**Background**

Our toy range has radio-controlled cars but nothing that flies with a camera. Parents and teenagers ask for a first aircraft to fly in a living room or on a calm lawn, with live pictures on a phone. We need a toy camera quadcopter: four rotors, legs to stand on and a small Wi-Fi camera.

**Goals**

- Flies for 0.11 h (about 6½ minutes) of mixed flying on a charge, at a mean 16 W.
- At full throttle and nominal battery voltage, lifts at least 1.3 times its own weight.
- Stays level and holds its height when a beginner lets go of the sticks.
- Sends 720p video. The view can be set anywhere from level to 45° down.
- Front and rear can be told apart at dusk.
- A user changes the battery without tools and a broken propeller or leg with a small screwdriver.

**Constraints**

- 100,000 a year. It is a cheap product, and cost decides between workable answers.
- At most 130 g, 120 mm high, and 330 mm square with the rotors turning.
- Everything under the body clears the floor by 20 mm.
- Works with the range's 2.4 GHz handset out to 100 m, and with its USB charger for a single 3.7 V lithium cell.
- Takes the range's optional blade guards. Each has one 1.4 mm screw, 8.6 mm outboard of the rotor's axis, and two 2 mm pegs, 5.2 mm outboard and 6 mm to either side.
- Rotors stop within 0.2 s when a blade is blocked.
- Survives a 1 m drop onto a wooden floor. Dry use only.
- We are a moulder of plastic toys. Assembly is by hand, with screwdrivers and small presses, and we have no plastic welding.

# The design

**1. What the rotors must lift**

I budget 102 g for the aircraft. The pieces add up to about 120 g, mostly because of the shells, so I size the drive for the higher figure: 120 / 4 = 30 g a rotor in hover. Lifting 1.3 times the weight takes 39 g a rotor. The structure is checked at 0.5 N a rotor, the lift at 5,000 rpm on a full cell.

**2. Large, slow rotors with a gear**

Four 135 mm propellers stand on a 160 mm square. They sweep 295 mm and leave about 25 mm between neighbouring discs.

- *Small propellers straight on the motors* would save the gears. Ideal hover power rises as the diameter falls. The four motors take 4 × 2.8 V × 1.0 A = 11 W in hover. Half-size rotors would need about 22 W, or 20 W with the gear's loss saved. That is over the 16 W mean before any climbing.
- *The large propeller straight on the motor* needs 4.1 mN m in hover. At 0.73 mN m an ampere that is 5.6 A, more than the motor draws when blocked (3.7 V / 0.75 Ω = 4.9 A).

So each rotor has a 7 mm coreless motor and one spur stage, 9 teeth to 63.

| | Torque at the rotor |
|---|---|
| Hover, 3,850 rpm | 4.1 mN m |
| Full throttle, 4,600 rpm | 5.9 mN m |
| Full cell, 5,000 rpm | 6.9 mN m |
| Motor at its 2 A limit: 1.9 A × 0.73 × 7 × 0.9 | 8.7 mN m |

0.1 A of the 2 A covers idling. The drive is rated at 6 mN m, so the 5,000 rpm case is for short bursts.

**3. Keeping a 0.3 module gear in mesh**

The 2 A limit puts 9 mN m / 9.45 mm = 0.95 N on a tooth. A blocked motor draws 4.9 A until it is cut, which makes 2.6 N. With a form factor of 0.3 that is 2.6 / (1.8 × 0.3 × 0.3) = 16 MPa in the pinion, and damp nylon yields at about 40 MPa. The jolt of the stopping armature comes on top, and must still be worked out. The centres are 10.8 mm apart, and the teeth allow 0.1 mm of error either way. If the motor stood in one shell and the shaft in the other, the mesh would depend on how two large thin mouldings meet. Instead, one small acetal carrier holds the motor and both bushes, so a single mould sets the distance.

- The carrier stands on three spokes, which the shell's screws clamp 12.6 mm from the rotor's axis. Its spigots sit in short slots that allow for shrinkage.
- The bushes span 12.05 mm with 0.04 mm clearance. The shaft can lean about 0.04 / 12, which moves a blade's tip by some 0.2 mm.
- Ribs on the spokes should keep the rotor's rocking at about 170 Hz, against 83 Hz at top speed. This is an estimate, to be tested. But two blades also shake it twice a turn, at 167 Hz, which falls right on it. The ribs must be deepened until the rocking lies clear of both.
- Lift pushes the gear's hub against the lower bush. At rest, the sleeve sits on the upper one. End play is 0.25 mm.

The pinion is nylon, to run on an acetal gear. The shaft is hardened steel. An aluminium sleeve, pressed on above the upper bush, carries the propeller on two flats with one M1.6 screw, so a change of propeller undoes no press fit.

**4. The body is two shells**

A central body with four plug-in arms would need four more joints, each carrying a motor and its wires. Two X-shaped ABS shells, parted at one level seam, form body, arms, motor caps and gear cups together.

Lift barely loads them: at the neck, 88 mm out, the moment is 0.5 N × 25.1 mm = 12.6 N mm on a section 18.4 mm wide and 16 mm high. That is under 1 MPa, and ABS yields at about 40 MPa. The 0.9 mm wall is therefore set by moulding, weight and the drop, which is still open. The upper shell fills from the middle to the pod's tip, 130 mm away in plan, or 144 times the wall. That asks for an easy-flowing grade and vents at the parting.

Five screws an arm close the shells from below. Tabs on the lower shell keep the rims in line. Slots let air past the motors, which is acceptable because use is dry.

**5. Battery, camera and legs share the underside**

- **Cell.** 600 mAh, 25 × 43 × 9 mm, in a bay under the middle. A 500 mAh cell would be 1.5 mm thinner, but the flight would take 95% of its charge. Foam takes up the 2 mm left over and gives if the cell swells. The door has a front hinge and a moulded latch, which should open at about 5 N.
- **Camera.** It hangs on the door, so the bay can stay central. The price is that the camera and its lead swing with the door.
- **Tilt.** A servo would add weight, cost and a radio channel. The lens barrel turns by hand on trunnions, and two O-rings hold it, from 2.5° up to 55.5° down.
- **Legs.** Moulded in one with the lower shell, they would deepen its mould by 56 mm, and one broken leg would scrap the shell. Separate nylon legs each have a peg and one screw.

**6. Current and wires**

Full throttle takes 5.8 A and four motors at their limit 4 × 2 + 0.4 = 8.4 A, so the cell's plug is a 9 A type. A blocked motor makes it 4.9 + 3 × 1.4 + 0.4 = 9.5 A, but only until it is cut, too briefly to heat the plug. The slide switch carries only the gate of a main MOSFET. A shunt shows the controller a blocked blade.

An inertial sensor keeps the aircraft level and a barometer under foam holds height. The aerial is a 31 mm quarter wave. Red lenses in front and green behind show which way it points.

Motor and light leads run inside the arms, pinched in 1.3 mm slots clear of the upper shell's posts. Every lead to the flight board ends in a plug, except the cell's socket leads, which are soldered.

**7. Making**

- *Shells, door, camera case, barrel:* injection-moulded ABS. The upper shell's arm vents, the bay's rear edge and the latch's flanks lean 3°, because mould halves shut on each other there.
- *Propellers, legs, pinions:* moulded nylon. Propellers need two moulds, one for each hand.
- *Carriers and main gears:* moulded acetal.
- *Lenses:* tinted polycarbonate, one mould for both colours.
- *Shafts, sleeves, hinge pin:* cold headed from wire. Shafts are then hardened and ground, and sleeves drilled and tapped.
- *Boards:* etched, placed and reflowed. *Foam:* die cut.
- *Bought:* motors, bushes, cell, camera module, switch, plugs, O-rings and 40 screws.

**8. Assembly and service**

1. Screw the lenses into the lower shell and lay in the light strips.
2. Build each drive: bushes into the carrier, gear and shaft up from below, sleeve on top, motor with its pinion from above. Set the four drives in.
3. Add switch, camera socket and side pad, then the flight board, and plug in the leads.
4. Fit the upper shell with 20 screws from below.
5. Plug the cell to its socket outside the bay and lay both in.
6. Fit the door with its camera, press in the hinge pin and plug in the camera.
7. Screw on the legs, then the propellers, each hand on its own motors.

This takes screwdrivers, small presses and glue, and no plastic welding. Boards, motors, the switch and the camera's socket must come with their leads soldered on.

A propeller or leg is one screw. A motor means taking off the propellers and the upper shell.

**9. Check against the brief**

| Target | Verdict |
|---|---|
| 0.11 h at 16 W | Met by calculation, and to be tested: 0.11 h × 16 W = 1.76 Wh, or 79% of the cell's 2.22 Wh. A 500 mAh cell would be empty after 1.85 Wh / 16 W = 0.116 h, with almost no reserve |
| Lift 1.3 times weight | Met by calculation at nominal voltage: 4 × 43 g / 120 g = 1.43. It falls as the cell empties |
| Level and height hold | To be tested |
| 720p, level to 45° down | Met: 720p module, 2.5° up to 55.5° down |
| Front and rear at dusk | Red and green lights; visibility to be tested |
| Battery, propeller, leg changes | Met. The battery's plug takes two hands |
| 130 g | About 120 g, but without the components on the boards, which aren't in the model yet; to be added up and weighed. 18 g over my budget |
| 120 mm high, 330 mm square | Met: about 105.5 mm at the blades' leading edges; 295 mm |
| 20 mm clear of the floor | Met: about 24 mm under the camera's lead |
| 100 m radio | To be tested |
| Handset and charger | 2.4 GHz radio and one 3.7 V cell fitted; pairing and charging to be tested |
| Guards | Each pod has 3.4 mm of thread and two sockets in the right places. The sockets are 2.1 mm, since 2 mm would leave no play for 2 mm pegs. The fit is to be tested |
| Blocked blade, 0.2 s | Missed by the free rotors. Firmware is to cut all motors within 0.1 s, but there are no brakes: a propeller of about 2 × 10⁻⁶ kg m², slowed by 5.9 mN m of drag at first, keeps over half its speed 0.1 s later. The motor drives need braking MOSFETs and an earlier cut, or the buyer must say whether only the blocked rotor counts |
| 1 m drop | To be tested, legs and arm necks first |
| Cheap at 100,000 a year | Not costed. Thirteen moulded shapes and 40 screws are the main burden |

design.py (build123d, millimetres) builds the pieces and their assembly, and ends with product, the parts list, where each made piece names the folder of its shop programs. Its other words: bodies: what moves as one, the first standing still; joins: how the copies of a body hold; joints: a tree, each at 0 in the pose drawn; after: joints that move first; holds_by: the pair that keeps a setting, or hand, or load; flexible: thin and springy; stops: copies that meet at the end of a range; couples: gears, screws, belts and cables; cables: drawn only; order: each copy with the way it comes from, and how far; show: about six seconds of the product at work; comes_out: pulls right out; limbs: a latch, tab or flap that bends as part of its piece; yearly: how many are made in a year; spec: the ratings, loads, sizes and flows of such a product; drives: what moves each axis; balances: it walks, flies, swims or balances; tolerances: datums, sizes and fits that matter, by piece. Part 1 of 2:

FILE: design.py
import math
from functools import cache

from build123d import *


# Toy camera quadcopter on its legs, without the optional guards: +y is forward, +x its right. Arm sizes
# are given in the arm's frame: s from the middle along the arm, t across it, z from the floor.

# Layout
ROTOR_SPACING = 160
ROTOR_S = ROTOR_SPACING / math.sqrt(2)
ARM_ANGLES = (45, 135, 225, 315)
ARM_NAMES = ("front right", "front left", "rear left", "rear right")
BLADE_ANGLES = (125, 32, 165, 11)
SEAM_Z = 77
HUB_TOP_Z = 104
WALL = 0.9
ROOT_R = WALL / 2  # in the inside corners of ribs, bosses and walls
DRAFT, SHUT_OFF = 1, 3  # degrees; the second where the mould's halves shut on each other

# Hull rows: s, half width, then height and fullness above the seam, and depth and fullness below it
HULL_ROWS = (
    (0, 15.5, 21, 2.1, 14.8, 3),
    (34, 15, 17.5, 2.1, 14.6, 3),
    (50, 13.8, 14, 2.1, 13.4, 2.7),
    (65, 11.8, 11.5, 2.1, 10.5, 2.5),
    (80, 9.7, 9.5, 2.2, 8, 2.4),
    (88, 9.2, 9, 2.2, 7, 2.3),
    (96, 10.5, 9, 2.4, 7, 2.2),
    (104, 14.2, 9, 2.45, 7, 2.2),
    (ROTOR_S, 16.5, 9, 2.45, 7, 2.2),
)
WAIST_SPREAD = 18  # how much two neighbouring arms fill out where they meet
ARM_FREE_S = (30, 80)  # between these an arm grows out of the body
RIM_LEAN = 0.1  # gives the hull its draft at the seam

# Upper shell
CAP_S, CAP_R, CAP_TOP_Z, CAP_FOOT_Z, CAP_SHOULDER, CAP_DRAFT = 100.3, 9.7, 94.2, 81, 4.5, 4
CAP_BLEND = 2.5
CAP_SLOT_ANGLES, CAP_SLOT_W, CAP_SLOT_R, CAP_SLOT_Z = (48, 95, 138), 2.1, 6.2, 86.8
COLLAR_FOOT, COLLAR_TOP, SHAFT_HOLE_D = (5.6, 85.2), (3.3, 89.5), 4.8  # radius and z
SEAT_ARC, SEAT_SWEEP = ((5, 85.55), (9, 85.3), (13.8, 83.4)), 116  # the guard's seat: radius and z
GUARD_SCREW_R, GUARD_RECESS_D, GUARD_RECESS_Z = 8.6, 4.2, 83
GUARD_PEG, GUARD_PEG_D = (5.2, 6), 2
GUARD_BOSS_Z, GUARD_SOCKET_Z = 79.6, 82.4  # 3.4 of thread for the guard's screw, and 3 of socket for each peg
POD_SLOT, POD_SLOT_ANGLE, POD_SLOT_L, POD_SLOT_Z = (106, 11.5), 17, 7, 82
VENT_FIRST, VENT_STEP, VENT_COUNT = (51.5, 7.4), (3.3, 0.4), 4
VENT_W, VENT_L, VENT_ANGLE, VENT_SLOPE, VENT_FLOOR_Z = 1.2, 11, 123, 40, 80.5
GROOVE_PATH = ((-52, 62), (-45, 47), (-33.5, 27), (-14, 0), (2, -16), (26, -34), (46, -43), (64, -46))
GROOVE_W, GROOVE_DEPTH, GROOVE_END_Z, GROOVE_STEPS = 0.7, 0.3, 80, 60

# Shell screws, five to an arm
SCREW_D, SCREW_HEAD_D, SCREW_HEAD_H = 1.4, 2.7, 1.16
PILOT_D, CLEAR_D, WELL_D = 1.1, 1.6, 3
BOSS_D, SOCKET_BOSS_D = 3.2, 4.9
EYE_R = 12.6  # three of them stand round the rotor's axis, and clamp the carrier
TIP_SCREW, POD_SCREW, ARM_SCREW = (ROTOR_S + EYE_R, 0), (ROTOR_S, EYE_R), (66, 8.5)
SCREW_SEAT_Z, SPIGOT_Z, BOSS_TOP_Z, PILOT_TOP_Z = 74.2, 75.2, 76, 81
SHELL_SCREW_L, SMALL_SCREW_L = 6, 4
FIT, SEAT_SLIDE, LEAD_IN = 0.1, 0.3, 0.3

# Lower shell
CUP_R, CUP_BOTTOM_Z, CUP_TOP_Z, CUP_EDGE, CUP_DRAFT, LOBE_R = 15, 67, 75.5, 1.2, 3, 8
CUP_VENT_R, CUP_EYE_R, CUP_SPOKE_W, CUP_INSIDE_R = (5.6, 12.6), 3.4, 1.8, 0.6
BELLY_Z, BELLY_HALF_W, BELLY_KNEE, BELLY_TOP, BELLY_EDGE = 56, 16.5, (21.5, 63), (23, 71.5), 2.5
BELLY_END_Y, BELLY_END_R, BELLY_END_DRAFT, BELLY_END_EDGE, BELLY_BLEND = 31, 45, 5, 1.2, 3
UNDER_VENT_FIRST, UNDER_VENT_L, UNDER_VENT_TOP_Z = (50, 7), 3.4, 72
NECK_RIB_S = 88
WALL_RIB_S, WALL_RIB_W, TAB_H = (30, 43), 2.7, 1.2
LEAD_D, LEAD_LANE, LEAD_SLOT_W, LEAD_SLOT_H, FORK_S, FORK_TOP_Z = 0.7, 3.8, 1.3, 3, 50, 73.5
BAY_HALF_W, BAY_FRONT_Y, BAY_REAR_Y, BAY_ROOF_Z = 13.5, 27, -27.5, 68
CELL_ROOM_L, CELL_STOP_X, PLUG_WELL_HALF_W, PLUG_WELL_REAR_Y, PLUG_WELL_HALF_L = 44, 8.2, 7.5, -20, 13

# Light under each arm
LENS_S, LENS_L, LENS_W, LENS_T, LENS_PROUD, LENS_FLANGE = 67.5, 27, 8.6, 1, 0.2, 0.8
LENS_SCREW_S, LENS_PAD_Z, LENS_BOSS_TOP_Z = 84.5, 69.4, 74.2
STRIP_L, STRIP_W, STRIP_T, STRIP_Z, STRIP_PIN_PITCH, STRIP_PIN_D, STRIP_CORNER = 23, 5.4, 0.8, 72.2, 18, 1.2, 1
KEEPER_PITCH, KEEPER_D, KEEPER_Z = 21.2, 1.8, STRIP_Z + STRIP_T + FIT

# Leg rows: z, s of the inner edge, s of the outer face, width
LEG_ROWS = ((62, 31.5, 48, 7.4), (57, 32.5, 51, 7.2), (51, 38, 55.6, 6.9), (45, 48, 61.5, 6.5), (38, 58.5, 67.3, 6.1),
            (28, 68.5, 74, 5.6), (18, 75.6, 79.8, 5.2), (9, 80.6, 83.8, 4.8), (4, 83, 85.3, 4.4))
FOOT_ROWS = ((0, 86, 5.4), (1.2, 86, 5.6), (2.6, 85.7, 4.4), (4.5, 85.2, 3.3), (7, 84.4, 2.9), (10, 83.3, 2.5))  # z, s, radius
SOLE_ROWS = ((0, 86, 4.2), (4, 85.2, 2), (8.6, 84.4, 0.9))  # the hollow under the foot
LEG_TOP_Z, CHANNEL_Z, LEG_WALL = LEG_ROWS[0][0], (11, 56.5), 0.9
LEG_SIDE_WALLS = (0.8, 0.8, 0.8, 0.8, 1, 1.3, 1.3, 1.2)  # row by row, thickest where the leg is slim
PEG_S, PEG_L, PEG_W, PEG_H, LEG_SCREW_S, LEG_PLATE_T = 43, 7.4, 4.2, 6.5, 35.5, 1.2
LEG_BOSS_Z, BRACE_Z = LEG_TOP_Z + SHELL_SCREW_L - 0.5, 66

# Gear stage, 7 to 1
MODULE, PINION_TEETH, GEAR_TEETH, SHIFT, ADDENDUM, DEDENDUM, BACKLASH = 0.3, 9, 63, 0.4, 0.95, 1.35, 0.1
CENTRES = MODULE * (PINION_TEETH + GEAR_TEETH) / 2
GEAR_Z, GEAR_W, GEAR_WEB, GEAR_RIM_R, GEAR_HUB_D, GEAR_HUB_H = 68.3, 1.8, 0.9, 8, 4, 3.9
GEAR_HOLE_R, GEAR_HOLE_D = 5.1, 4
PINION_Z, PINION_W, PINION_BORE = 68.5, 2.1, 0.95  # it spans the gear as the lift raises it, 0.6 over the cup's floor

# Coreless motor 7 x 21 with a plain ground 1 mm shaft
MOTOR_OHMS, MOTOR_RPM_PER_VOLT, MOTOR_AMPS_LIMIT = 0.75, 13000, 2
MOTOR_D, MOTOR_L, MOTOR_NOSE, MOTOR_SHAFT_D, MOTOR_Z = 7, 20.4, (2.2, 0.6), 1, 71.4
MOTOR_S = ROTOR_S - CENTRES

# Rotor shaft, bushes and sleeve
BUSH_BORE, BUSH_D, BUSH_L, END_PLAY = 2, 4, 2, 0.25
JOURNAL_D, KNURL_D, KNURL_HOLE_D, TOP_KNURL_L, SHAFT_LEAD, SLEEVE_LEAD = 1.96, 1.75, 1.7, 4.5, 0.3, 0.2
SLEEVE_Z, SLEEVE_D, HUB_Z = 84.5, 4.2, 94.5
DRIVE_D, DRIVE_FLATS, DRIVE_H = 3.4, 2.8, 7
HUB_SCREW_D, HUB_SCREW_L, HUB_SCREW_HEAD, HUB_TAP_DEPTH, HUB_DRILL_D, HUB_DRILL_DEPTH = 1.6, 5, (3.2, 1.3), 4.8, 1.25, 5.6

# Bands of the drive's press fits, under and over the drawn size, within which every pair is tight
PINION_BORE_BAND, GEAR_BORE_BAND, KNURL_BAND, BUSH_SEAT_BAND = [-0.035, 0.025], [-0.045, 0.02], [0, 0.05], [-0.05, 0.02]

# Carrier
TUBE_D, TUBE_BORE, TUBE_Z = 5.7, 3.2, GEAR_Z + GEAR_HUB_H + END_PLAY
SOCKET_D, SOCKET_Z, SOCKET_TOP_Z, SOCKET_HOLE_D, SPOKE_W, GUSSET_T, GUSSET_H, KEEL_H = 8.7, 70.6, 80, 4.4, 2.4, 0.8, 2.6, 3.8
CRUSH_RIBS, CRUSH_RIB_D, CRUSH, PRESS = 6, 0.8, 0.1, 0.04

# Propeller: the blade lies along x with its trailing edge toward +y, and turns clockwise
PROP_D, HUB_D, HUB_WELL_D, HUB_WELL_H = 135, 5.5, 3.5, 1.5
LEADING_Y, ROOT_FLARE, TRAILING_CORNER, TRAILING_TIP_Y, TIP_CORNER_R = -5.4, (7, 8.4), (15, 13.6), 5.2, 2
# Blade rows: x, height of the upper face on the axis, slope across, camber, thickness
BLADE_ROWS = ((0, 0, 0, 0.024, 1.1), (7, 0, 0.22, 0.019, 0.95), (15, -0.1, 0.36, 0.014, 0.8), (28, -0.5, 0.37, 0.014, 0.7),
              (42, -1.1, 0.34, 0.015, 0.65), (56, -1.8, 0.3, 0.016, 0.62), (70, -2.5, 0.26, 0.017, 0.62), (84, -3.2, 0.22, 0.018, 0.62))

# Battery door and cell
DOOR_T, DOOR_GAP, DOOR_OPEN = 1, 0.2, 95
DOOR_ROOT_R = DOOR_T / 2
RAIL_X, RAIL_W, RAIL_Y, RAIL_H = 9.5, 1, (-24, -8), 3
HINGE_Y, HINGE_Z, KNUCKLE_R, KNUCKLE_L, PIN_D, PIN_L = 25, 57.8, 1.8, 5.5, 1.5, 32
PIN_PRESS, PIN_LEAD = 0.02, 0.2
LATCH_W, LATCH_T, LATCH_GAP, LATCH_TOP_Z, LATCH_TAB_Z, LATCH_LIP, BARB, BARB_RISE, BARB_H, LATCH_SWING = 10, 1.4, 1.6, 66, 49.5, 1.2, 0.7, 0.4, 3.2, 8
CELL_SIZE, CELL_Y = (25, 43, 9), 0.5  # 902540 pouch with its protection board
CELL_X, CELL_Z = BAY_HALF_W - CELL_SIZE[0] / 2, BAY_ROOF_Z - CELL_SIZE[2]
PAD_SIZE, PAD_Y = (16, 9, 3), 16  # foam, squeezed by a third
PULL_W, PULL_T, PULL_FOOT, PULL_L, PULL_RISE = 12, 0.2, 7, 14, 6  # the cell's pull tab; its rise in degrees

# Camera
CAMERA_Z, CAMERA_Y, CAMERA_R, CAMERA_UP, CAMERA_DOWN, CAMERA_WALL = 38, 10, 13, 13, 9, 1.1
TAIL_Y, TAIL_R, TAIL_UP, TAIL_DOWN = -8, 9.8, 12.5, 7
GILL_COUNT, GILL_R, GILL_W, GILL_Z = 5, 5.4, 2, 2.5
MOUNT_Y, MOUNT_Z, MOUNT_D = (-6, 5), 49.4, 5.2
CASE_SCREW, MODULE_SIZE, MODULE_Y, LEAD_HOLE, LEAD_HOLE_D = (5.5, -2), (15.5, 19, 1), -4, (-4.5, 5), 2.6
RELIEF_D, RELIEF_BORE, RELIEF_L, RELIEF_Z = 2.5, 1.8, 4, 29.3
PIVOT_Y, TILT, TILT_RANGE = 14.5, 20, (-35.5, 22.5)
BARREL_R, BARREL_FRONT, BARREL_BACK, BARREL_EDGE, BARREL_GAP, LENS_HOLE_D = 6.3, 10, 3.5, 1.2, 0.3, 4.5
TRUNNION_D, TRUNNION_X, CHEEK_X, CHEEK_W, BARREL_FACE_T = 3, 9.3, 7, 6.8, 1.2
RING_T, RING_SEAT_D, RING_SEAT_L, TRUNNION_SHOULDER_D = 1, 4.6, 1.1, 4.2  # O-ring 3 x 1, squeezed by a fifth
BARREL_CONE = 3  # the face's draft
HOLDER_W, HOLDER_Y, OPTIC_D, CRADLE_Y, BARREL_BOSS_Y, BARREL_PEG_D = 7, (0, 4), 6, (1, 2.2), (4.4, 7.6), 1.1

# Flight board, switch and plugs
BOARD_W, BOARD_T, BOARD_Z, BOARD_CORNER, BOARD_HOLE, BOARD_HOLE_D = 38, 0.8, 72.6, 2, (12.5, 16), 1.7
MOTOR_SOCKET_AT, LIGHT_SOCKET_AT, FEED_SOCKET_AT, SWITCH_SOCKET_AT = (15.9, 9.4), (16.6, 15.6), (-16.6, 3.3), (-16.6, -2.6)
BAROMETER_AT, FOAM_W, FOAM_T, FOAM_WINDOW, FOAM_CORNER = (0, -10), 7, 2, 3, 0.5
PH_SOCKET, PH_PLUG = (5.9, 4.5, 6), (4.7, 3, 6.8)  # JST PH, two poles at 2.0
PICO_SOCKET, PICO_PLUG = (4.25, 3.2, 4.2), (3.2, 2.2, 4.4)  # Molex PicoBlade, two poles at 1.25
SWITCH_SOCKET, SWITCH_PLUG, PICO_PITCH = (5.5, 3.2, 4.2), (4.45, 2.2, 4.4), 1.25  # Molex PicoBlade, three poles
BT_HOUSING, BT_NOSE = (6.4, 3.6, 8), (4.8, 2.2, 4)  # BT2.0, two poles at 2.0, each half on its own leads
CELL_SOCKET_AT, CAMERA_SOCKET_AT = (-4, 9, BAY_ROOF_Z + BT_HOUSING[1] / 2), (-18, 20.5, 62.6)
SWITCH_SIZE, SWITCH_X, SWITCH_Y, SWITCH_Z = (8.6, 4.7, 4.4), -4, -29.4, 72.5  # SS12D07
LEVER_W, LEVER_L, SWITCH_TRAVEL = 2, 5, 2
LEVER_TIP_Y = SWITCH_Y - SWITCH_SIZE[1] / 2 - LEVER_L
TERMINAL_L, TERMINAL_PITCH, SWITCH_SEAT_H, SWITCH_LEDGE, BUTTRESS_L = 2.4, 2, 3, 0.6, 4
SUPPLY_PADS, SUPPLY_LEAD_D, AERIAL_PAD = ((2, -15.3), (-2, -15.3)), 1.3, (17.2, 0)
AERIAL_D, AERIAL_H, AERIAL_L, AERIAL_BEND = 0.8, 14, 18, 3
STRIP_PAD_S, STRIP_PAD_T = 61.5, 1.2

UP = (Align.CENTER, Align.CENTER, Align.MIN)
DOWN = (Align.CENTER, Align.CENTER, Align.MAX)
SIDES = (1, -1)
ARMS = [Rot(0, 0, angle) for angle in ARM_ANGLES]


def tan(degrees):
    return math.tan(math.radians(degrees))


def both(s, t):
    """A place on each side of the arm's axis."""
    return [(s, side * t) for side in SIDES]


def corners(x, y):
    """Four places in the order of the arms."""
    return [(x, y), (-x, y), (-x, -y), (x, -y)]


def on_arms(shapes):
    return [arm * shape for arm in ARMS for shape in shapes]


def post(x, y, z0, z1, d, draft=DRAFT):
    """A round post or hole of diameter d at z0, which widens toward z1 by its draft."""
    plane = Plane((x, y, z0), z_dir=(0, 0, z1 - z0))
    high = abs(z1 - z0)
    return Solid.make_cone(d / 2, d / 2 + high * tan(draft), high, plane) if draft else Solid.make_cylinder(d / 2, high, plane)


def spigot(x, y, z0, z1, d):
    """A locating post that hangs from z0 down to z1, with a lead-in at its end."""
    return post(x, y, z0, z1 + LEAD_IN, d, 0) + post(x, y, z1 + LEAD_IN, z1, d, -45)


def block(xs, ys, zs):
    return Solid.make_box(*(abs(b - a) for a, b in (xs, ys, zs)), Plane((min(xs), min(ys), min(zs))))


def rib(xs, ys, z0, z1, draft=DRAFT / 2):
    """A rectangle at z0 that widens toward z1 by its draft."""
    grow = 2 * abs(z1 - z0) * tan(draft)
    ends = [Wire.make_rect(abs(xs[1] - xs[0]) + g, abs(ys[1] - ys[0]) + g, Plane((sum(xs) / 2, sum(ys) / 2, z))) for z, g in ((z0, 0), (z1, grow))]
    return Solid.make_loft(ends, ruled=True)


def slot(x, y, angle, length, width, z0, z1, draft=0):
    """A round-ended bar whose first end is centred on x, y at z0, and which widens toward z1 by its draft."""
    with BuildPart() as bar:
        with BuildSketch(Plane((x, y, z0)).rotated((0, 0, angle))):
            with Locations(((length - width) / 2, 0)):
                SlotOverall(length, width)
        if draft:
            grow = 2 * abs(z1 - z0) * tan(draft)
            with BuildSketch(Plane((x, y, z1)).rotated((0, 0, angle))):
                with Locations(((length - width) / 2, 0)):
                    SlotOverall(length + grow, width + grow)
            loft(ruled=True)
        else:
            extrude(amount=z1 - z0)
    return bar.solid()


def along_rows(rows, x):
    """The sizes at x, on smooth curves through the rows, which start and end level."""
    def slope(i, c):
        if i in (0, len(rows) - 1):
            return 0
        a, b, d = rows[i - 1:i + 2]
        return ((b[c] - a[c]) / (b[0] - a[0]) * (d[0] - b[0]) + (d[c] - b[c]) / (d[0] - b[0]) * (b[0] - a[0])) / (d[0] - a[0])

    k = max(i for i in range(len(rows) - 1) if rows[i][0] <= x)
    step = rows[k + 1][0] - rows[k][0]
    u = (x - rows[k][0]) / step
    return [(1 + 2 * u) * (1 - u) ** 2 * rows[k][c] + u * (1 - u) ** 2 * step * slope(k, c)
            + u * u * (3 - 2 * u) * rows[k + 1][c] + u * u * (u - 1) * step * slope(k + 1, c) for c in range(1, len(rows[0]))]


# ---------------------------------------------------------------- hull

def fade(x, start, end):
    u = min(max((x - start) / (end - start), 0), 1)
    return 1 - u * u * (3 - 2 * u)


def hull_level(point, side):
    """Negative inside the hull, 0 on it. The point is s, t and the height from the seam."""
    t, s = sorted((abs(point[0]), abs(point[1])))
    body = fade(s, *ARM_FREE_S)
    station = math.sqrt(s * s + body * t * t)
    half, *sizes = along_rows(HULL_ROWS, min(station, 2 * ROTOR_S - station))
    high, fullness = sizes[:2] if side > 0 else sizes[2:]
    across, up = s * t / half / math.sqrt(station ** 2 + body * WAIST_SPREAD ** 2), point[2] / high
    return across ** fullness + (1 - RIM_LEAN) * abs(up) ** fullness + RIM_LEAN * up - 1


def hull_reach(s, way, side, t=0):
    """Where a ray from the seam's plane, on the arm's axis or t beside it, meets the hull."""
    near, far = 0, 1.6
    for _ in range(34):
        mid = (near + far) / 2
        point = (s + way[0] * mid, t + way[1] * mid, way[2] * mid)
        near, far = (mid, far) if hull_level(point, side) < 0 else (near, mid)
    return point


def rim_t(s):
    return hull_reach(s, (0, WAIST_SPREAD, 0), 1)[1]


def hull_section(s, side, inset):
    """A quarter outline from the seam to the arm's spine. The first lies across the waist, the last across the pod."""
    half, *sizes = along_rows(HULL_ROWS, s)
    wide, high = half + WAIST_SPREAD * fade(s, 0, 50), sizes[0 if side > 0 else 2]
    turn, points = math.radians(90 - 45 * fade(s, 0, ARM_FREE_S[1])), []
    for k in range(11):
        rise = math.radians(9 * k)
        point = hull_reach(s, (wide * math.cos(rise) * math.cos(turn), wide * math.cos(rise) * math.sin(turn), high * math.sin(rise)), side)
        level = lambda i, d: hull_level([c + d * (i == j) for j, c in enumerate(point)], side)
        normal = Vector(*(level(i, 1e-3) - level(i, -1e-3) for i in range(3 if k else 2))).normalized()
        x, y, z = Vector(point) - normal * inset
        points.append((x, y, SEAM_Z + side * z))
    return Edge.make_spline(points, parameters=list(range(11)))


@cache
def hull(side, inset=0):
    """The X-shaped body above (1) or below (-1) the seam, smaller all round by inset: one lofted flank, mirrored and patterned, and a turned nose on each pod."""
    stations = [ROTOR_S * k / 44 for k in range(44)] + [ROTOR_S - 0.6, ROTOR_S]
    sections = [hull_section(s, side, inset) for s in stations]
    flank = Shell.make_loft([Wire([section]) for section in sections]).face()
    nose = Face.revolve(flank.edges().sort_by(Axis.X)[-1], -180, Axis((ROTOR_S, 0, 0), (0, 0, 1)))
    faces = [face.rotate(Axis.Z, angle) for angle in ARM_ANGLES for face in (flank, flank.mirror(Plane.XZ), nose)]
    rim = Wire([edge for face in faces for edge in face.edges() if abs(edge.center().Z - SEAM_Z) < 1e-3])
    return Solid(Shell([*faces, Face(rim)]))


# ---------------------------------------------------------------- upper shell

POD_SCREWS = [TIP_SCREW, *both(*POD_SCREW)]
SHELL_SCREWS = [*POD_SCREWS, *both(*ARM_SCREW)]


def toward_wall(t):
    return 0 if t == 0 else math.copysign(90, t)


def pilot_hole(s, t, mouth_z):
    return post(s, t, PILOT_TOP_Z, mouth_z, PILOT_D - FIT / 2, DRAFT / 2)


def motor_cap(inset):
    foot, top = CAP_R - inset, CAP_TOP_Z - inset
    shoulder = foot - (top - CAP_FOOT_Z) * tan(CAP_DRAFT)
    with BuildPart() as cap:
        with BuildSketch(Plane.XZ) as profile:
            Polygon((0, CAP_FOOT_Z), (foot, CAP_FOOT_Z), (shoulder, top), (0, top), align=None)
            fillet(profile.vertices().group_by(Axis.Y)[-1].sort_by(Axis.X)[-1], CAP_SHOULDER - inset)
        revolve(axis=Axis.Z)
    return Pos(CAP_S, 0) * Rot(0, 0, 90) * cap.solid()


def pod_crown():
    """The collar round the shaft, and the seat on which a guard can be screwed."""
    with BuildPart() as collar:
        with BuildSketch(Plane.XZ):
            with BuildLine():
                RadiusArc(COLLAR_FOOT, COLLAR_TOP, 7)
                Polyline(COLLAR_TOP, (0, COLLAR_TOP[1]), (0, COLLAR_FOOT[1]), COLLAR_FOOT)
            make_face()
        revolve(axis=Axis.Z)
    (inner, _), _, (outer, edge_z) = SEAT_ARC
    with BuildPart() as seat:
        with BuildSketch(Plane.XZ.rotated((0, 0, -SEAT_SWEEP / 2))):
            with BuildLine():
                ThreePointArc(*SEAT_ARC)
                Polyline(SEAT_ARC[-1], (outer + 0.3, edge_z - 2), (inner, edge_z - 2), SEAT_ARC[0])
            make_face()
        revolve(axis=Axis.Z, revolution_arc=SEAT_SWEEP)
    return [Pos(ROTOR_S, 0) * collar.solid(), Pos(ROTOR_S, 0) * seat.solid()]


def arm_vent(s, t, angle):
    """It runs down the flank from s, t. It has its width at the skin, and its sides lean so that it narrows through the wall."""
    reach, top = 3, SEAM_Z + hull_reach(s, (0, 0, HULL_ROWS[0][2]), 1, t)[2]
    with BuildPart() as vent:
        for rise in (-reach, reach):
            grow = 2 * rise * tan(SHUT_OFF)
            with BuildSketch(Plane((-VENT_W / 2, 0, top + VENT_W / 2 + rise)).rotated((0, VENT_SLOPE, 0))), Locations((VENT_L, 0)):
                SlotOverall(2 * VENT_L + 2 * grow, VENT_W + grow)
        loft(ruled=True)
        split(bisect_by=Plane.XY.offset(VENT_FLOOR_Z))
    return Location((s, t), angle) * vent.solid()


@cache
def upper_openings():
    """Vents, slots and holes of the four arms."""
    top, cuts = CAP_TOP_Z + 2, []
    for side in SIDES:
        for k in range(VENT_COUNT):
            s, t = (first + k * step for first, step in zip(VENT_FIRST, VENT_STEP))
            cuts.append(arm_vent(s, side * t, side * VENT_ANGLE))
        for angle in CAP_SLOT_ANGLES:
            cuts.append(Pos(CAP_S, 0) * Rot(0, 0, side * angle) * slot(CAP_SLOT_R + CAP_SLOT_W / 2, 0, 0, 4.4, CAP_SLOT_W, CAP_SLOT_Z, top, DRAFT))
        cuts.append(Pos(POD_SLOT[0], side * POD_SLOT[1]) * Rot(0, 0, side * POD_SLOT_ANGLE) * block((-POD_SLOT_L / 2, POD_SLOT_L / 2), (0, side * 5), (POD_SLOT_Z, CAP_SLOT_Z - 0.5)))
        cuts.append(post(ROTOR_S + GUARD_PEG[0], side * GUARD_PEG[1], GUARD_SOCKET_Z, top, GUARD_PEG_D + FIT, 0))
    cuts.append(post(ROTOR_S, 0, SLEEVE_Z - 0.5, top, SHAFT_HOLE_D))
    cuts.append(post(ROTOR_S + GUARD_SCREW_R, 0, GUARD_RECESS_Z, top, GUARD_RECESS_D) + post(ROTOR_S + GUARD_SCREW_R, 0, GUARD_BOSS_Z, GUARD_RECESS_Z, PILOT_D, 0))
    return on_arms(cuts)


def on_crown(place):
    """The point of the upper hull over a place in plan."""
    s, t, _ = place.rotate(Axis.Z, -ARM_ANGLES[0])
    return Vector(place.X, place.Y, SEAM_Z + hull_reach(s, (0, 0, HULL_ROWS[0][2]), 1, t)[2])


def grooves():
    """Two fine curved V-grooves, mirror images of each other, that cross left of the middle and run out on the flanks."""
    path, sections = Edge.make_spline([Vector(point) for point in GROOVE_PATH]), []
    for k in range(GROOVE_STEPS + 1):
        place, across = path @ (k / GROOVE_STEPS), (path % (k / GROOVE_STEPS)).rotate(Axis.Z, 90) * GROOVE_W / 2
        root, banks = on_crown(place) - Vector(0, 0, GROOVE_DEPTH), [on_crown(place + across * side) for side in SIDES]
        if min(bank.Z for bank in banks) > GROOVE_END_Z:
            sections.append(Wire.make_polygon([root, *(bank * 2 - root for bank in banks)]))
    groove = Solid.make_loft(sections)
    return [groove, groove.mirror(Plane.XZ)]


@cache
def upper_skin():
    with BuildPart() as skin:
        add(hull(1))
        for arm in ARMS:
            add(arm * motor_cap(0))
            fillet(skin.edges(Select.NEW), CAP_BLEND)
        for groove in grooves():
            add(groove, mode=Mode.SUBTRACT)
        add(on_arms(pod_crown()))
        add(upper_openings(), mode=Mode.SUBTRACT)
    return skin.part


def keepers(top_z):
    """Two posts hold each light strip on its lens, and back the lens against a push"""
    return [post(LENS_S + side * KEEPER_PITCH / 2, 0, KEEPER_Z, top_z, KEEPER_D, DRAFT / 2) for side in SIDES]


def guard_bosses():
    """Under the guard's seat: the boss for its screw, tied to the tip's boss, and the sockets for its two pegs"""
    s, top = ROTOR_S + GUARD_SCREW_R, COLLAR_TOP[1]
    return [post(s, 0, GUARD_RECESS_Z - WALL, top, GUARD_RECESS_D + 2 * WALL), post(s, 0, GUARD_BOSS_Z, top, BOSS_D),
            rib((s, TIP_SCREW[0]), (-WALL, WALL), GUARD_BOSS_Z, top),
            *(post(*place, GUARD_SOCKET_Z, top, GUARD_PEG_D + FIT + 2 * WALL) for place in both(ROTOR_S + GUARD_PEG[0], GUARD_PEG[1]))]


@cache
def upper_room():
    """The hollow of the upper shell, between its screw bosses and the stops that hold the motors, lights and switch down"""
    bosses = [slot(s, t, toward_wall(t), 2 * BOSS_D, BOSS_D, SEAM_Z, SEAM_Z + 11, DRAFT / 2) for s, t in SHELL_SCREWS]
    bosses += guard_bosses()
    bosses.append(post(MOTOR_S + 2.4, 0, MOTOR_Z + MOTOR_L + FIT, CAP_TOP_Z, 1.6))
    with BuildPart() as room:
        add(hull(1, WALL))
        add(on_arms([motor_cap(WALL)]))
        add([*on_arms(bosses + keepers(CAP_TOP_Z)), rib((SWITCH_X - WALL / 2, SWITCH_X + WALL / 2), (LEVER_TIP_Y, SWITCH_Y + 1), SEAM_Z, CAP_TOP_Z)], mode=Mode.SUBTRACT)
        add(on_arms([pilot_hole(s, t, SEAM_Z) for s, t in SHELL_SCREWS]))
    return room.part


def upper_spigots():
    """What reaches below the seam: the bosses in the middle of each arm, which enter those of the lower shell, and the keepers"""
    return on_arms([spigot(s, t, SEAM_Z, SPIGOT_Z, BOSS_D) - pilot_hole(s, t, SPIGOT_Z) for s, t in both(*ARM_SCREW)] + keepers(SEAM_Z))


def make_upper_shell():
    with BuildPart() as shell:
        add(upper_skin())
        add(upper_room(), mode=Mode.SUBTRACT)
        add(upper_spigots())
    return shell.part


# ---------------------------------------------------------------- lower shell

def pod_cup(inset):
    """The cup round the main gear, with its lobe for the pinion."""
    cups = []
    for s, radius in ((ROTOR_S, CUP_R), (CAP_S, LOBE_R)):
        foot, floor = radius - inset, CUP_BOTTOM_Z + inset
        with BuildPart() as cup:
            with BuildSketch(Plane.XZ) as profile:
                Polygon((0, floor), (foot, floor), (foot + (CUP_TOP_Z - floor) * tan(CUP_DRAFT), CUP_TOP_Z), (0, CUP_TOP_Z), align=None)
                fillet(profile.vertices().group_by(Axis.Y)[0].sort_by(Axis.X)[-1], CUP_INSIDE_R if inset else CUP_EDGE)
            revolve(axis=Axis.Z)
        cups.append(Pos(s, 0) * Rot(0, 0, 180 if s == ROTOR_S else 0) * cup.solid())
    return cups[0] + cups[1]


def belly(inset):
    """The bulge round the battery bay. Its hollow ends follow the waist."""
    half = [(BELLY_HALF_W, BELLY_Z), BELLY_KNEE, (BELLY_TOP[0], BELLY_TOP[1] + 2 * inset)]
    with BuildPart() as bulge:
        with BuildSketch(Plane.XZ) as section:
            Polygon(*half, *((-x, z) for x, z in reversed(half)), align=None)
            fillet(section.vertices().sort_by(Axis.Y)[:4], BELLY_EDGE)
            if inset:
                offset(amount=-inset, kind=Kind.INTERSECTION)
        extrude(amount=BELLY_END_Y + 10, both=True)
        with PolarLocations(0, 2):
            add(post(0, BELLY_END_Y + BELLY_END_R, BELLY_Z - 1, SEAM_Z, 2 * (BELLY_END_R + inset), -BELLY_END_DRAFT), mode=Mode.SUBTRACT)
        fillet([edge for end in bulge.faces().filter_by(GeomType.CONE) for edge in end.edges().sort_by(Axis.Z)[:-1]], BELLY_END_EDGE - inset)
    return bulge.solid()


def leg_pad():
    _, inner, outer, width = LEG_ROWS[0]
    return slot(inner + width / 2, 0, 0, outer - inner + 0.6, width, LEG_TOP_Z, LEG_TOP_Z + 5, 5)


def oval(s, length, width, z0, z1, draft=0):
    """A round-ended bar along the arm, centred on s."""
    return slot(s - (length - width) / 2, 0, 0, length, width, z0, z1, draft)


def camera_port():
    """The camera's socket goes in from below, up to a shoulder at each end. The plug on its leads passes between them"""
    (x, y, z), wide = CAMERA_SOCKET_AT, (PICO_SOCKET[1] + FIT) / 2
    long, between = (PICO_SOCKET[0] + FIT) / 2, PICO_PLUG[0] / 2 + FIT
    return block((x - wide, x + wide), (y - long, y + long), (BELLY_Z - 1, z)) + block((x - wide, x + wide), (y - between, y + between), (z, z + WALL))


def cell_stops():
    """Two broad walls at each end of the cell. The latch stands between the rear two, on which the door shuts, and the leads pass between the front two"""
    ends = ((-1, BELLY_Z + DOOR_T), (1, HINGE_Z + KNUCKLE_R + 2 * FIT))
    return [rib((side * CELL_STOP_X, side * (BAY_HALF_W + 0.5)), (CELL_Y + way * (CELL_ROOM_L / 2 + FIT), CELL_Y + way * (CELL_ROOM_L / 2 + FIT + WALL)), tip_z, BAY_ROOF_Z)
            for way, tip_z in ends for side in SIDES]


def plug_well():
    """The cell's plug and its leads are stowed over the cell, under the board, in a long opening of the bay's roof that is wider round the plug"""
    wide, zs = BAY_HALF_W - WALL, (BAY_ROOF_Z + WALL, BAY_ROOF_Z)
    return [rib((-PLUG_WELL_HALF_W, PLUG_WELL_HALF_W), (PLUG_WELL_REAR_Y, BAY_FRONT_Y - WALL), *zs), rib((-wide, wide), (-PLUG_WELL_HALF_L, PLUG_WELL_HALF_L), *zs)]


@cache
def lower_openings():
    """Screw wells, vents, windows and sockets of the arms, and the battery bay"""
    low, cuts = CUP_BOTTOM_Z - 8, []
    for s, t in SHELL_SCREWS:
        cuts.append(post(s, t, SCREW_SEAT_Z, low, WELL_D, DRAFT / 2) + post(s, t, SCREW_SEAT_Z, SPIGOT_Z, CLEAR_D, 0))
    for side in SIDES:
        for k in range(VENT_COUNT):
            s, t = UNDER_VENT_FIRST[0] + k * VENT_STEP[0], UNDER_VENT_FIRST[1]
            cuts.append(slot(s, side * t, side * VENT_ANGLE, UNDER_VENT_L, VENT_W, low, UNDER_VENT_TOP_Z))
    with BuildPart() as vents:
        with BuildSketch(Plane((ROTOR_S, 0, low))):
            Circle(CUP_VENT_R[1])
            Circle(CUP_VENT_R[0], mode=Mode.SUBTRACT)
            for angle in (0, 90):
                Rectangle(2 * CUP_R, CUP_SPOKE_W, rotation=angle, mode=Mode.SUBTRACT)
            with PolarLocations(EYE_R, 4):
                Circle(SOCKET_BOSS_D / 2 + ROOT_R + 2 * FIT, mode=Mode.SUBTRACT)
            Circle(CUP_EYE_R)
        extrude(amount=CUP_BOTTOM_Z + WALL - low)
    cuts += vents.solids()
    cuts.append(oval(LENS_S, LENS_L, LENS_W, low, STRIP_Z))
    cuts.append(post(LENS_SCREW_S, 0, low, STRIP_Z, CLEAR_D, 0))
    cuts.append(oval(PEG_S, PEG_L, PEG_W, LEG_TOP_Z + PEG_H, low, DRAFT / 2))
    cuts.append(post(LEG_SCREW_S, 0, low, LEG_BOSS_Z, PILOT_D, 0))
    with BuildPart() as bay:
        add(rib((-BAY_HALF_W, BAY_HALF_W), (BAY_REAR_Y, BAY_FRONT_Y), BAY_ROOF_Z, BELLY_Z - 1))
        add(cell_stops(), mode=Mode.SUBTRACT)
        edges = bay.edges().filter_by_position(Axis.Y, BAY_REAR_Y + FIT, BAY_FRONT_Y + WALL)
        upright = [edge for edge in edges if abs(edge.center().X) > BAY_HALF_W and edge.bounding_box().size.Z > WALL]
        fillet([*edges.group_by(Axis.Z)[-1], *upright], ROOT_R)
        add(plug_well())
    return [*on_arms(cuts), bay.solid(), camera_port()]


def switch_notch():
    half = (SWITCH_TRAVEL + LEVER_W) / 2 + 3 * FIT
    return block((SWITCH_X - half, SWITCH_X + half), (LEVER_TIP_Y, SWITCH_Y), (SWITCH_Z + (SWITCH_SIZE[2] - LEVER_W) / 2 - 3 * FIT, SEAM_Z))


def switch_seat(floor):
    """On each side a ledge, a cheek and a front lip, and behind the switch a buttress on the bay's roof"""
    half, deep, top = (SWITCH_SIZE[0] + FIT) / 2, (SWITCH_SIZE[1] + FIT) / 2, SWITCH_Z + SWITCH_SEAT_H
    ys, seat = (LEVER_TIP_Y - 2, BAY_REAR_Y - 1.5), []
    for side in SIDES:
        inside, ledge, cheek, outside = (SWITCH_X + side * (half + more) for more in (-WALL, -SWITCH_LEDGE, 0, WALL))
        seat += [rib((ledge, outside), ys, SWITCH_Z, floor), block((cheek, outside), ys, (SWITCH_Z, top)), block((ledge, cheek), (ys[0], SWITCH_Y - deep), (SWITCH_Z, top))]
        seat.append(rib((inside, cheek), (SWITCH_Y + deep + FIT, SWITCH_Y + deep + BUTTRESS_L), top, BAY_ROOF_Z + WALL))
    return seat


def hinge_bore(d, length):
    return Solid.make_cylinder(d / 2, length, Plane((-length / 2, HINGE_Y, HINGE_Z), z_dir=(1, 0, 0)))


@cache
def lower_skin():
    with BuildPart() as skin:
        add(hull(-1))
        add(belly(0))
        fillet(skin.edges(Select.NEW), BELLY_BLEND)
        add(on_arms([pod_cup(0)]))
        fillet(skin.edges(Select.NEW), ROOT_R)
        add(on_arms([leg_pad(), post(LENS_SCREW_S, 0, LENS_PAD_Z, LENS_PAD_Z + 2, BOSS_D, 10)]))
        add(lower_openings(), mode=Mode.SUBTRACT)
    return skin.part


def lead_forks(floor):
    """A fork on each side of the arm's root, and a rib across its neck"""
    half = LEAD_SLOT_W / 2 + WALL
    forks = [rib((FORK_S - WALL / 2, FORK_S + WALL / 2), (t - half, t + half), FORK_TOP_Z, floor) for _, t in both(FORK_S, LEAD_LANE)]
    return [*forks, rib((NECK_RIB_S - WALL / 2, NECK_RIB_S + WALL / 2), (-rim_t(NECK_RIB_S), rim_t(NECK_RIB_S)), SEAM_Z, floor)]


def lead_slots():
    """Each pinches a pair of leads, and holds it under the rim and clear of the upper shell's posts"""
    half, slots = LEAD_SLOT_W / 2, []
    for s, top in ((FORK_S, FORK_TOP_Z), (NECK_RIB_S, SEAM_Z)):
        flank = [(half, top - LEAD_SLOT_H), (half, top - 2 * LEAD_IN), (half + LEAD_IN, top)]
        with BuildPart() as pair:
            with BuildSketch(Plane.YZ.offset(s)):
                with Locations(*((t, 0) for _, t in both(s, LEAD_LANE))):
                    Polygon(*flank, *((-t, z) for t, z in reversed(flank)), align=None)
            extrude(amount=WALL, both=True)
        slots += pair.solids()
    return slots


def spigot_seats():
    """Short slots: those in a pod point at the rotor's axis and those in an arm along it, so that they centre the carrier or the upper shell however it has shrunk"""
    wide = BOSS_D + FIT
    ways = [*((s, t, toward_wall(t)) for s, t in POD_SCREWS), *((s, t, 0) for s, t in both(*ARM_SCREW))]
    return [Pos(s, t) * Rot(0, 0, angle) * oval(0, wide + SEAT_SLIDE, wide, SPIGOT_Z, BOSS_TOP_Z) for s, t, angle in ways]


def arm_fittings(floor):
    """The bosses of the shell screws, the leg's socket and boss with their braces, the ribs on the walls and the forks for the leads"""
    fittings = [slot(s, t, toward_wall(t), SOCKET_BOSS_D + 3, SOCKET_BOSS_D, BOSS_TOP_Z, LEG_TOP_Z, DRAFT / 2) for s, t in SHELL_SCREWS]
    fittings += [oval(PEG_S, PEG_L + 2 * WALL, PEG_W + 2 * WALL, LEG_TOP_Z + PEG_H, floor, DRAFT), post(LEG_SCREW_S, 0, LEG_BOSS_Z, floor, BOSS_D)]
    fittings += [rib((LEG_SCREW_S, PEG_S), (-WALL / 2, WALL / 2), BRACE_Z, floor), rib((PEG_S - WALL / 2, PEG_S + WALL / 2), (-rim_t(PEG_S), rim_t(PEG_S)), BRACE_Z, floor)]
    for s in WALL_RIB_S:
        fittings += [rib((s - WALL / 2, s + WALL / 2), (side * (rim_t(s) - WALL_RIB_W), side * (rim_t(s) + 2)), SEAM_Z, floor) for side in SIDES]
    return fittings + lead_forks(floor)


def bay_walls(floor):
    """The bay is open at the rear, where the latch hooks over the belly's floor. That edge leans forward"""
    side_x = BAY_HALF_W + WALL
    with BuildPart() as walls:
        add(rib((-side_x, side_x), (BAY_REAR_Y, BAY_FRONT_Y + WALL), BAY_ROOF_Z + WALL, floor))
        split(bisect_by=Plane((0, BAY_REAR_Y, BELLY_Z + WALL), z_dir=(0, 1, -tan(SHUT_OFF))))
    return walls.part


@cache
def lower_room():
    """The hollow of the lower shell, between its bay, bosses and ribs, whose roots are rounded"""
    floor, roof = BELLY_Z - 1, BAY_ROOF_Z + WALL
    with BuildPart() as seats:
        add([post(x, y, BOARD_Z, roof, BOSS_D) for x, y in corners(*BOARD_HOLE)])
        add([post(x, y, BOARD_Z, roof - 0.1, PILOT_D, 0) for x, y in corners(*BOARD_HOLE)], mode=Mode.SUBTRACT)
        x, y, z = CAMERA_SOCKET_AT
        long, wide = (size / 2 + WALL + FIT / 2 for size in PICO_SOCKET[:2])
        add(rib((x - wide, -BAY_HALF_W), (y - long, y + long), z + WALL, floor))
        for side in SIDES:
            add(rib((side * BAY_HALF_W, side * (BELLY_KNEE[0] - 1)), (HINGE_Y - KNUCKLE_R, HINGE_Y + KNUCKLE_R), HINGE_Z + KNUCKLE_R, floor))
        add(switch_seat(floor))
    with BuildPart() as room:
        add(hull(-1, WALL))
        add([belly(WALL), *on_arms([pod_cup(WALL)])])
        add(on_arms(arm_fittings(floor)), mode=Mode.SUBTRACT)
        fillet([edge for edge in room.edges(Select.NEW) if edge.bounding_box().size.Z > FIT / 10], ROOT_R)
        add(bay_walls(floor), mode=Mode.SUBTRACT)
        fillet(room.edges(Select.NEW).sort_by(Axis.Y)[1:], ROOT_R)
        add(seats.part, mode=Mode.SUBTRACT)
        add([switch_notch(), *on_arms(spigot_seats() + lead_slots())])
    return room.part


def lower_tabs():
    """The wall ribs and the neck's rib rise past the seam and keep the two rims in line"""
    tabs = []
    for s in (*WALL_RIB_S, NECK_RIB_S):
        outer = rim_t(s + WALL / 2) - WALL * math.hypot(1, rim_t(s - 0.5) - rim_t(s + 0.5)) - 2.5 * FIT
        tabs += [block((s - WALL / 2, s + WALL / 2), (side * (rim_t(s) - WALL_RIB_W), side * outer), (SEAM_Z, SEAM_Z + TAB_H)) for side in SIDES]
    return on_arms(tabs)


def make_lower_shell():
    with BuildPart() as shell:
        add(lower_skin())
        add(lower_room(), mode=Mode.SUBTRACT)
        add(lower_tabs())
        add(hinge_bore(PIN_D - PIN_PRESS, 2 * BELLY_KNEE[0]), mode=Mode.SUBTRACT)
    return shell.part


# ---------------------------------------------------------------- leg

def leg_section(z, inner, outer, width):
    """A U that is closed toward the middle of the aircraft, and runs on past the leg's outer face."""
    end, half = outer + 2, width / 2
    nose = min(0.8 * (outer - inner), width)
    at_end, at_nose = half + 2 * tan(1.5), half - (outer - inner - nose) * tan(1.5)
    bow = Edge.make_bezier(*((s, t, z) for s, t in ((inner + nose, at_nose), (inner - nose / 3, at_nose - 0.1), (inner - nose / 3, 0.1 - at_nose), (inner + nose, -at_nose))))
    back = Wire.make_polygon([(inner + nose, -at_nose, z), (end, -at_end, z), (end, at_end, z), (inner + nose, at_nose, z)], close=False)
    return Wire([bow, *back.edges()])


def leg_blank():
    return Solid.make_loft([leg_section(*row) for row in LEG_ROWS])


def leg_channel():
    """The leg is cored out from its outer face. Where it lies flat, its wall measures more along s."""
    sections = []
    for k, (z, inner, outer, width) in enumerate(LEG_ROWS[:-1]):
        above, below = LEG_ROWS[max(k - 1, 0)], LEG_ROWS[k + 1]
        sections.append(leg_section(z, inner + LEG_WALL * math.hypot(1, (below[1] - above[1]) / (below[0] - above[0])), outer + 1, width - 2 * LEG_SIDE_WALLS[k]))
    low, high = CHANNEL_Z
    with BuildPart() as channel:
        add(Solid.make_loft(sections))
        with BuildSketch(Plane.YZ.offset(LEG_ROWS[0][1])):
            with Locations((0, (low + high) / 2 - 0.6)):
                SlotOverall(high - low, LEG_ROWS[0][3] - WALL, rotation=90)
        extrude(amount=FOOT_ROWS[0][1], taper=-DRAFT / 2, mode=Mode.INTERSECT)
    return channel.part

def leg_inboard(reach=10):
    """All that lies on the inner side of the leg's outer face."""
    face = [(outer, z) for z, _, outer, _ in LEG_ROWS] + [(FOOT_ROWS[0][1], 0)]
    with BuildPart() as inboard:
        with BuildSketch(Plane.XZ):
            with BuildLine():
                Spline(*face)
                Polyline(face[-1], (0, 0), (0, LEG_TOP_Z), face[0])
            make_face()
        extrude(amount=reach, both=True)
    return inboard.part


def leg_foot():
    return Solid.make_loft([Wire.make_circle(radius, Plane((s, 0, z))) for z, s, radius in FOOT_ROWS])


def foot_hollow():
    return Solid.make_loft([Wire.make_circle(radius, Plane((s, 0, z))) for z, s, radius in SOLE_ROWS], ruled=True)


def leg_screw_way():
    """The window through which the screw and its driver go in, and the pocket behind it that cores out the root"""
    half, top = WELL_D / 2 + 0.2, LEG_TOP_Z - LEG_PLATE_T
    back = LEG_SCREW_S + half + 0.5
    with BuildPart() as way:
        add(block((LEG_ROWS[0][1] - 2, back), (-half, half), (CHANNEL_Z[1] - 6, top)))
        with BuildSketch(Plane.YZ.offset(back)):
            with Locations((0, top)):
                Rectangle(2 * half, top - CHANNEL_Z[1] - FIT, align=(Align.CENTER, Align.MAX))
        extrude(amount=LEG_ROWS[0][2] - back - FIT, taper=DRAFT)
    return way.part


def leg_peg():
    return oval(PEG_S, PEG_L - FIT / 2, PEG_W - FIT / 2, LEG_TOP_Z, LEG_TOP_Z + PEG_H - 0.3, -DRAFT / 2)


def leg_root_holes():
    return [oval(PEG_S, PEG_L - 2 * WALL - 0.4, PEG_W - 2 * WALL - 0.4, LEG_TOP_Z - 0.2, LEG_TOP_Z + PEG_H, DRAFT / 2), post(LEG_SCREW_S, 0, LEG_TOP_Z - LEG_PLATE_T, LEG_TOP_Z, CLEAR_D, 0)]


def make_leg():
    with BuildPart() as leg:
        add(leg_blank())
        add(leg_inboard(), mode=Mode.INTERSECT)
        add(leg_channel(), mode=Mode.SUBTRACT)
        add([leg_foot(), leg_peg()])
        add([foot_hollow(), leg_screw_way(), *leg_root_holes()], mode=Mode.SUBTRACT)
    return leg.part


# ---------------------------------------------------------------- propeller

def blade_arc(row, depth, reach):
    """The arc across the blade at a row, at this share of its thickness under the upper face."""
    x, z, slope, camber, thick = row
    middle = 4 * x / (abs(x) + 5)
    return [(x, y, z - slope * y - camber * y * y - depth * thick * math.hypot(1, slope + 2 * camber * y)) for y in (middle - reach, middle, middle + reach)]


def blade_sheet(top, bottom=None, reach=12.5):
    """The twisted, cambered sheet of both blades, between two depths; with one depth, all that lies under it."""
    sections = []
    for row in [(-x, z, -slope, *rest) for x, z, slope, *rest in BLADE_ROWS[:0:-1]] + list(BLADE_ROWS):
        upper = blade_arc(row, top, reach)
        lower = blade_arc(row, bottom, reach) if bottom else [(x, y, -40) for x, y, _ in upper]
        curves = [Edge.make_bezier(a, Vector(b) * 2 - (Vector(a) + Vector(c)) / 2, c) for a, b, c in (upper, lower)]
        sections.append(Wire([curves[0], Edge.make_line(upper[2], lower[2]), curves[1], Edge.make_line(lower[0], upper[0])]))
    return Solid.make_loft(sections)


def propeller_hub():
    return post(0, 0, HUB_Z - HUB_TOP_Z, -0.5, HUB_D, DRAFT / 2)


def drive_spigot(more, z0, z1):
    """Round with two flats."""
    with BuildPart() as drive:
        with BuildSketch(Plane.XY.offset(z0)):
            Circle((DRIVE_D + more) / 2)
            Rectangle(2 * DRIVE_D, DRIVE_FLATS + more, mode=Mode.INTERSECT)
        extrude(amount=z1 - z0)
    return drive.part


def make_propeller(clockwise=True):
    tip, foot = PROP_D / 2, HUB_Z - HUB_TOP_Z
    with BuildPart() as prop:
        with BuildSketch(Plane.XY.offset(foot - 5)) as plan:
            with BuildLine():
                for way in SIDES:
                    root, flare, corner = ((way * x, way * y) for x, y in ((-3, -LEADING_Y), ROOT_FLARE, TRAILING_CORNER))
                    Spline(root, flare, corner, tangents=((way, 0), (way, way * 0.65)))
                    Polyline(corner, *((way * x, way * y) for x, y in ((tip, TRAILING_TIP_Y), (tip, LEADING_Y), (3, LEADING_Y))))
            make_face()
            fillet([v for v in plan.vertices() if abs(v.X) > ROOT_FLARE[0]], TIP_CORNER_R)
        extrude(amount=20)
        add(blade_sheet(0, 1), mode=Mode.INTERSECT)
        add(propeller_hub())
        add([drive_spigot(FIT, foot, foot + DRIVE_H), post(0, 0, foot, 0, HUB_SCREW_D + 0.2, 0), post(0, 0, -HUB_WELL_H, 1, HUB_WELL_D, 0)], mode=Mode.SUBTRACT)
        add(post(0, 0, foot + 0.5, foot, DRIVE_FLATS, 45), mode=Mode.SUBTRACT)
        if not clockwise:
            mirror(about=Plane.XZ, mode=Mode.REPLACE)
    return prop.part


def make_propeller_cw():
    return make_propeller(True)


def make_propeller_ccw():
    return make_propeller(False)


# ---------------------------------------------------------------- drive

def gear_outline(teeth, shift, backlash=0):
    """Involute teeth of 20 degrees, with one tooth on +x. The pair stays in mesh with its centres 0.1 off either way."""
    pitch_r, pressure = MODULE * teeth / 2, math.radians(20)
    base_r, tip_r, root_r = pitch_r * math.cos(pressure), pitch_r + MODULE * (ADDENDUM + shift), pitch_r + MODULE * (shift - DEDENDUM)
    thick = MODULE * (math.pi / 2 + 2 * shift * math.tan(pressure)) - backlash
    involute = lambda angle: math.tan(angle) - angle
    half = lambda r: thick / (2 * pitch_r) + involute(pressure) - involute(math.acos(min(base_r / r, 1)))
    polar = lambda r, angle: (r * math.cos(angle), r * math.sin(angle))
    start, step, edges = max(base_r, root_r), 2 * math.pi / teeth, []
    for k in range(teeth):
        for side in SIDES:
            flank = [polar(r, k * step + side * half(r)) for r in (start, (start + tip_r) / 2, tip_r)]
            edges.append(Edge.make_three_point_arc(*flank))
            if root_r < base_r:
                edges.append(Edge.make_line(polar(root_r, k * step + side * half(base_r)), flank[0]))
        edges.append(Edge.make_line(*(polar(tip_r, k * step + side * half(tip_r)) for side in SIDES)))
        edges.append(Edge.make_line(polar(root_r, k * step + half(start)), polar(root_r, (k + 1) * step - half(start))))
    return Face(Wire(edges))


def make_main_gear():
    with BuildPart() as gear:
        with BuildSketch():
            add(gear_outline(GEAR_TEETH, -SHIFT, BACKLASH))
        extrude(amount=GEAR_W, dir=(0, 0, 1))
        add(post(0, 0, GEAR_WEB, GEAR_W, 2 * GEAR_RIM_R, 3), mode=Mode.SUBTRACT)
        add(post(0, 0, GEAR_HUB_H, GEAR_WEB, GEAR_HUB_D))
        with PolarLocations(GEAR_HOLE_R, 6):
            Cylinder(GEAR_HOLE_D / 2, GEAR_WEB, align=UP, mode=Mode.SUBTRACT)
        Cylinder(KNURL_HOLE_D / 2, GEAR_HUB_H, align=UP, mode=Mode.SUBTRACT)
        chamfer(gear.faces().sort_by(Axis.Z)[-1].inner_wires()[0].edges(), 0.1)
    return gear.part


def make_pinion():
    """It is pressed on the motor's plain shaft, and its grip alone carries the torque."""
    with BuildPart() as pinion:
        with BuildSketch():
            add(gear_outline(PINION_TEETH, SHIFT))
            Circle(PINION_BORE / 2, mode=Mode.SUBTRACT)
        extrude(amount=PINION_W, dir=(0, 0, 1))
    return pinion.part


SHAFT_STEPS = (GEAR_HUB_H, SLEEVE_Z - GEAR_Z, SLEEVE_Z - GEAR_Z + TOP_KNURL_L)


def shaft_profile(journal_d):
    low, high, top = SHAFT_STEPS
    end, journal, lead = KNURL_D / 2, journal_d / 2, SHAFT_LEAD
    return [(0, 0), (end - lead / 2, 0), (end, lead), (end, low), (journal, low + lead), (journal, high - lead), (end, high), (end, top - lead), (end - lead / 2, top), (0, top)]


def make_rotor_shaft():
    with BuildPart() as shaft:
        with BuildSketch(Plane.XZ):
            Polygon(*shaft_profile(JOURNAL_D), align=None)
        revolve(axis=Axis.Z)
    return shaft.part


def make_sleeve():
    high = HUB_Z - SLEEVE_Z
    with BuildPart() as sleeve:
        Cylinder(SLEEVE_D / 2, high, align=UP)
        add(drive_spigot(0, high, high + DRIVE_H))
        add(post(0, 0, 0, TOP_KNURL_L, KNURL_HOLE_D, 0), mode=Mode.SUBTRACT)
        add(post(0, 0, SLEEVE_LEAD, 0, KNURL_HOLE_D, 45), mode=Mode.SUBTRACT)
        add(post(0, 0, high + DRIVE_H, high + DRIVE_H - HUB_TAP_DEPTH, HUB_SCREW_D, 0), mode=Mode.SUBTRACT)  # M1.6
        add(post(0, 0, high + DRIVE_H, high + DRIVE_H - HUB_DRILL_DEPTH, HUB_DRILL_D, 0), mode=Mode.SUBTRACT)
    return sleeve.part


CARRIER_EYES = [(s - ROTOR_S, t) for s, t in POD_SCREWS]


def make_carrier():
    """Bearing tube and motor socket on three ribbed spokes, one along the arm and two across it, whose eyes the shell screws clamp.

    Its origin is on the rotor's axis at the seam.
    """
    deck, motor_x = BOSS_TOP_Z + FIT - SEAM_Z, -CENTRES
    tube_low, tube_top, socket_low, socket_top = (z - SEAM_Z for z in (TUBE_Z, SLEEVE_Z, SOCKET_Z, SOCKET_TOP_Z))
    with BuildPart() as carrier:
        add([post(0, 0, end, 0, TUBE_D + 2 * (tube_top - abs(end)) * tan(DRAFT / 2), DRAFT / 2) for end in (tube_low, tube_top)])
        add([post(motor_x, 0, end, 0, SOCKET_D + 2 * (-socket_low - abs(end)) * tan(DRAFT / 2), DRAFT / 2) for end in (socket_low, socket_top)])
        add(slot(motor_x, 0, 0, CENTRES + SPOKE_W, SPOKE_W, deck, 0))
        add([block((motor_x, 0), (-WALL / 2, WALL / 2), (-GUSSET_H, GUSSET_H))])
        for x, y in CARRIER_EYES:
            angle, end = math.degrees(math.atan2(y, x)), EYE_R - BOSS_D / 2 - 3 * FIT
            add([slot(0, 0, angle, EYE_R + SPOKE_W, SPOKE_W, deck, 0), spigot(x, y, 0, SPIGOT_Z - SEAM_Z, BOSS_D)])
            with BuildSketch(Plane.XZ.rotated((0, 0, angle))):
                Polygon((0, 0), (end, 0), (end, GUSSET_H / 2), (TUBE_D / 2, GUSSET_H), (0, GUSSET_H), align=None)
            extrude(amount=GUSSET_T / 2, both=True)
        # The outer spoke alone takes the rotor's nodding, and has a keel as well. The rotor then rocks at about 170 Hz, twice its top speed
        with BuildSketch(Plane.XZ):
            Polygon((0, 0), (0, -KEEL_H), (TUBE_D / 2, -KEEL_H), (EYE_R - SOCKET_BOSS_D / 2 - 3 * FIT, -KEEL_H / 3), (EYE_R - SOCKET_BOSS_D / 2 - 3 * FIT, 0), align=None)
        extrude(amount=GUSSET_T / 2, both=True)
        holes = [post(x, y, -3, 0, CLEAR_D, 0) for x, y in CARRIER_EYES]
        holes += [post(0, 0, end, 0, TUBE_BORE - 2 * (abs(end) - 4) * tan(-DRAFT / 2), -DRAFT / 2) for end in (tube_low, tube_top)]
        seat_z, mouth_z = MOTOR_Z - SEAM_Z, socket_top - 1
        holes += [post(motor_x, 0, socket_low, 0, SOCKET_HOLE_D, 0), post(motor_x, 0, seat_z, socket_top, MOTOR_D + FIT, DRAFT / 2)]
        for end, way in ((tube_low, 1), (tube_top, -1)):
            holes += [post(0, 0, end, end + way * BUSH_L, BUSH_D - PRESS, 0), post(0, 0, end + way * 0.4, end, BUSH_D - PRESS, 20)]
        for hole in holes:
            add(hole, mode=Mode.SUBTRACT)
        # Crush ribs centre the motor and take its torque
        with Locations((motor_x, 0)), PolarLocations((MOTOR_D - CRUSH + CRUSH_RIB_D) / 2, CRUSH_RIBS):
            add(post(0, 0, seat_z, mouth_z, CRUSH_RIB_D, 0) + post(0, 0, mouth_z, socket_top, CRUSH_RIB_D, -15))
    return carrier.part


def make_bush():
    with BuildPart() as bush:
        Cylinder(BUSH_D / 2, BUSH_L, align=UP)
        chamfer(bush.edges().filter_by(GeomType.CIRCLE), 0.15)
        Hole(BUSH_BORE / 2)
    return bush.part


def make_motor():
    with BuildPart() as motor:
        Cylinder(MOTOR_D / 2, MOTOR_L, align=UP)
        chamfer(motor.edges().filter_by(GeomType.CIRCLE), 0.25)
        Cylinder(MOTOR_NOSE[0] / 2, MOTOR_NOSE[1], align=DOWN)
        add(post(0, 0, -MOTOR_NOSE[1], MOTOR_L - 3, MOTOR_SHAFT_D + 0.04, 0), mode=Mode.SUBTRACT)
    return motor.part
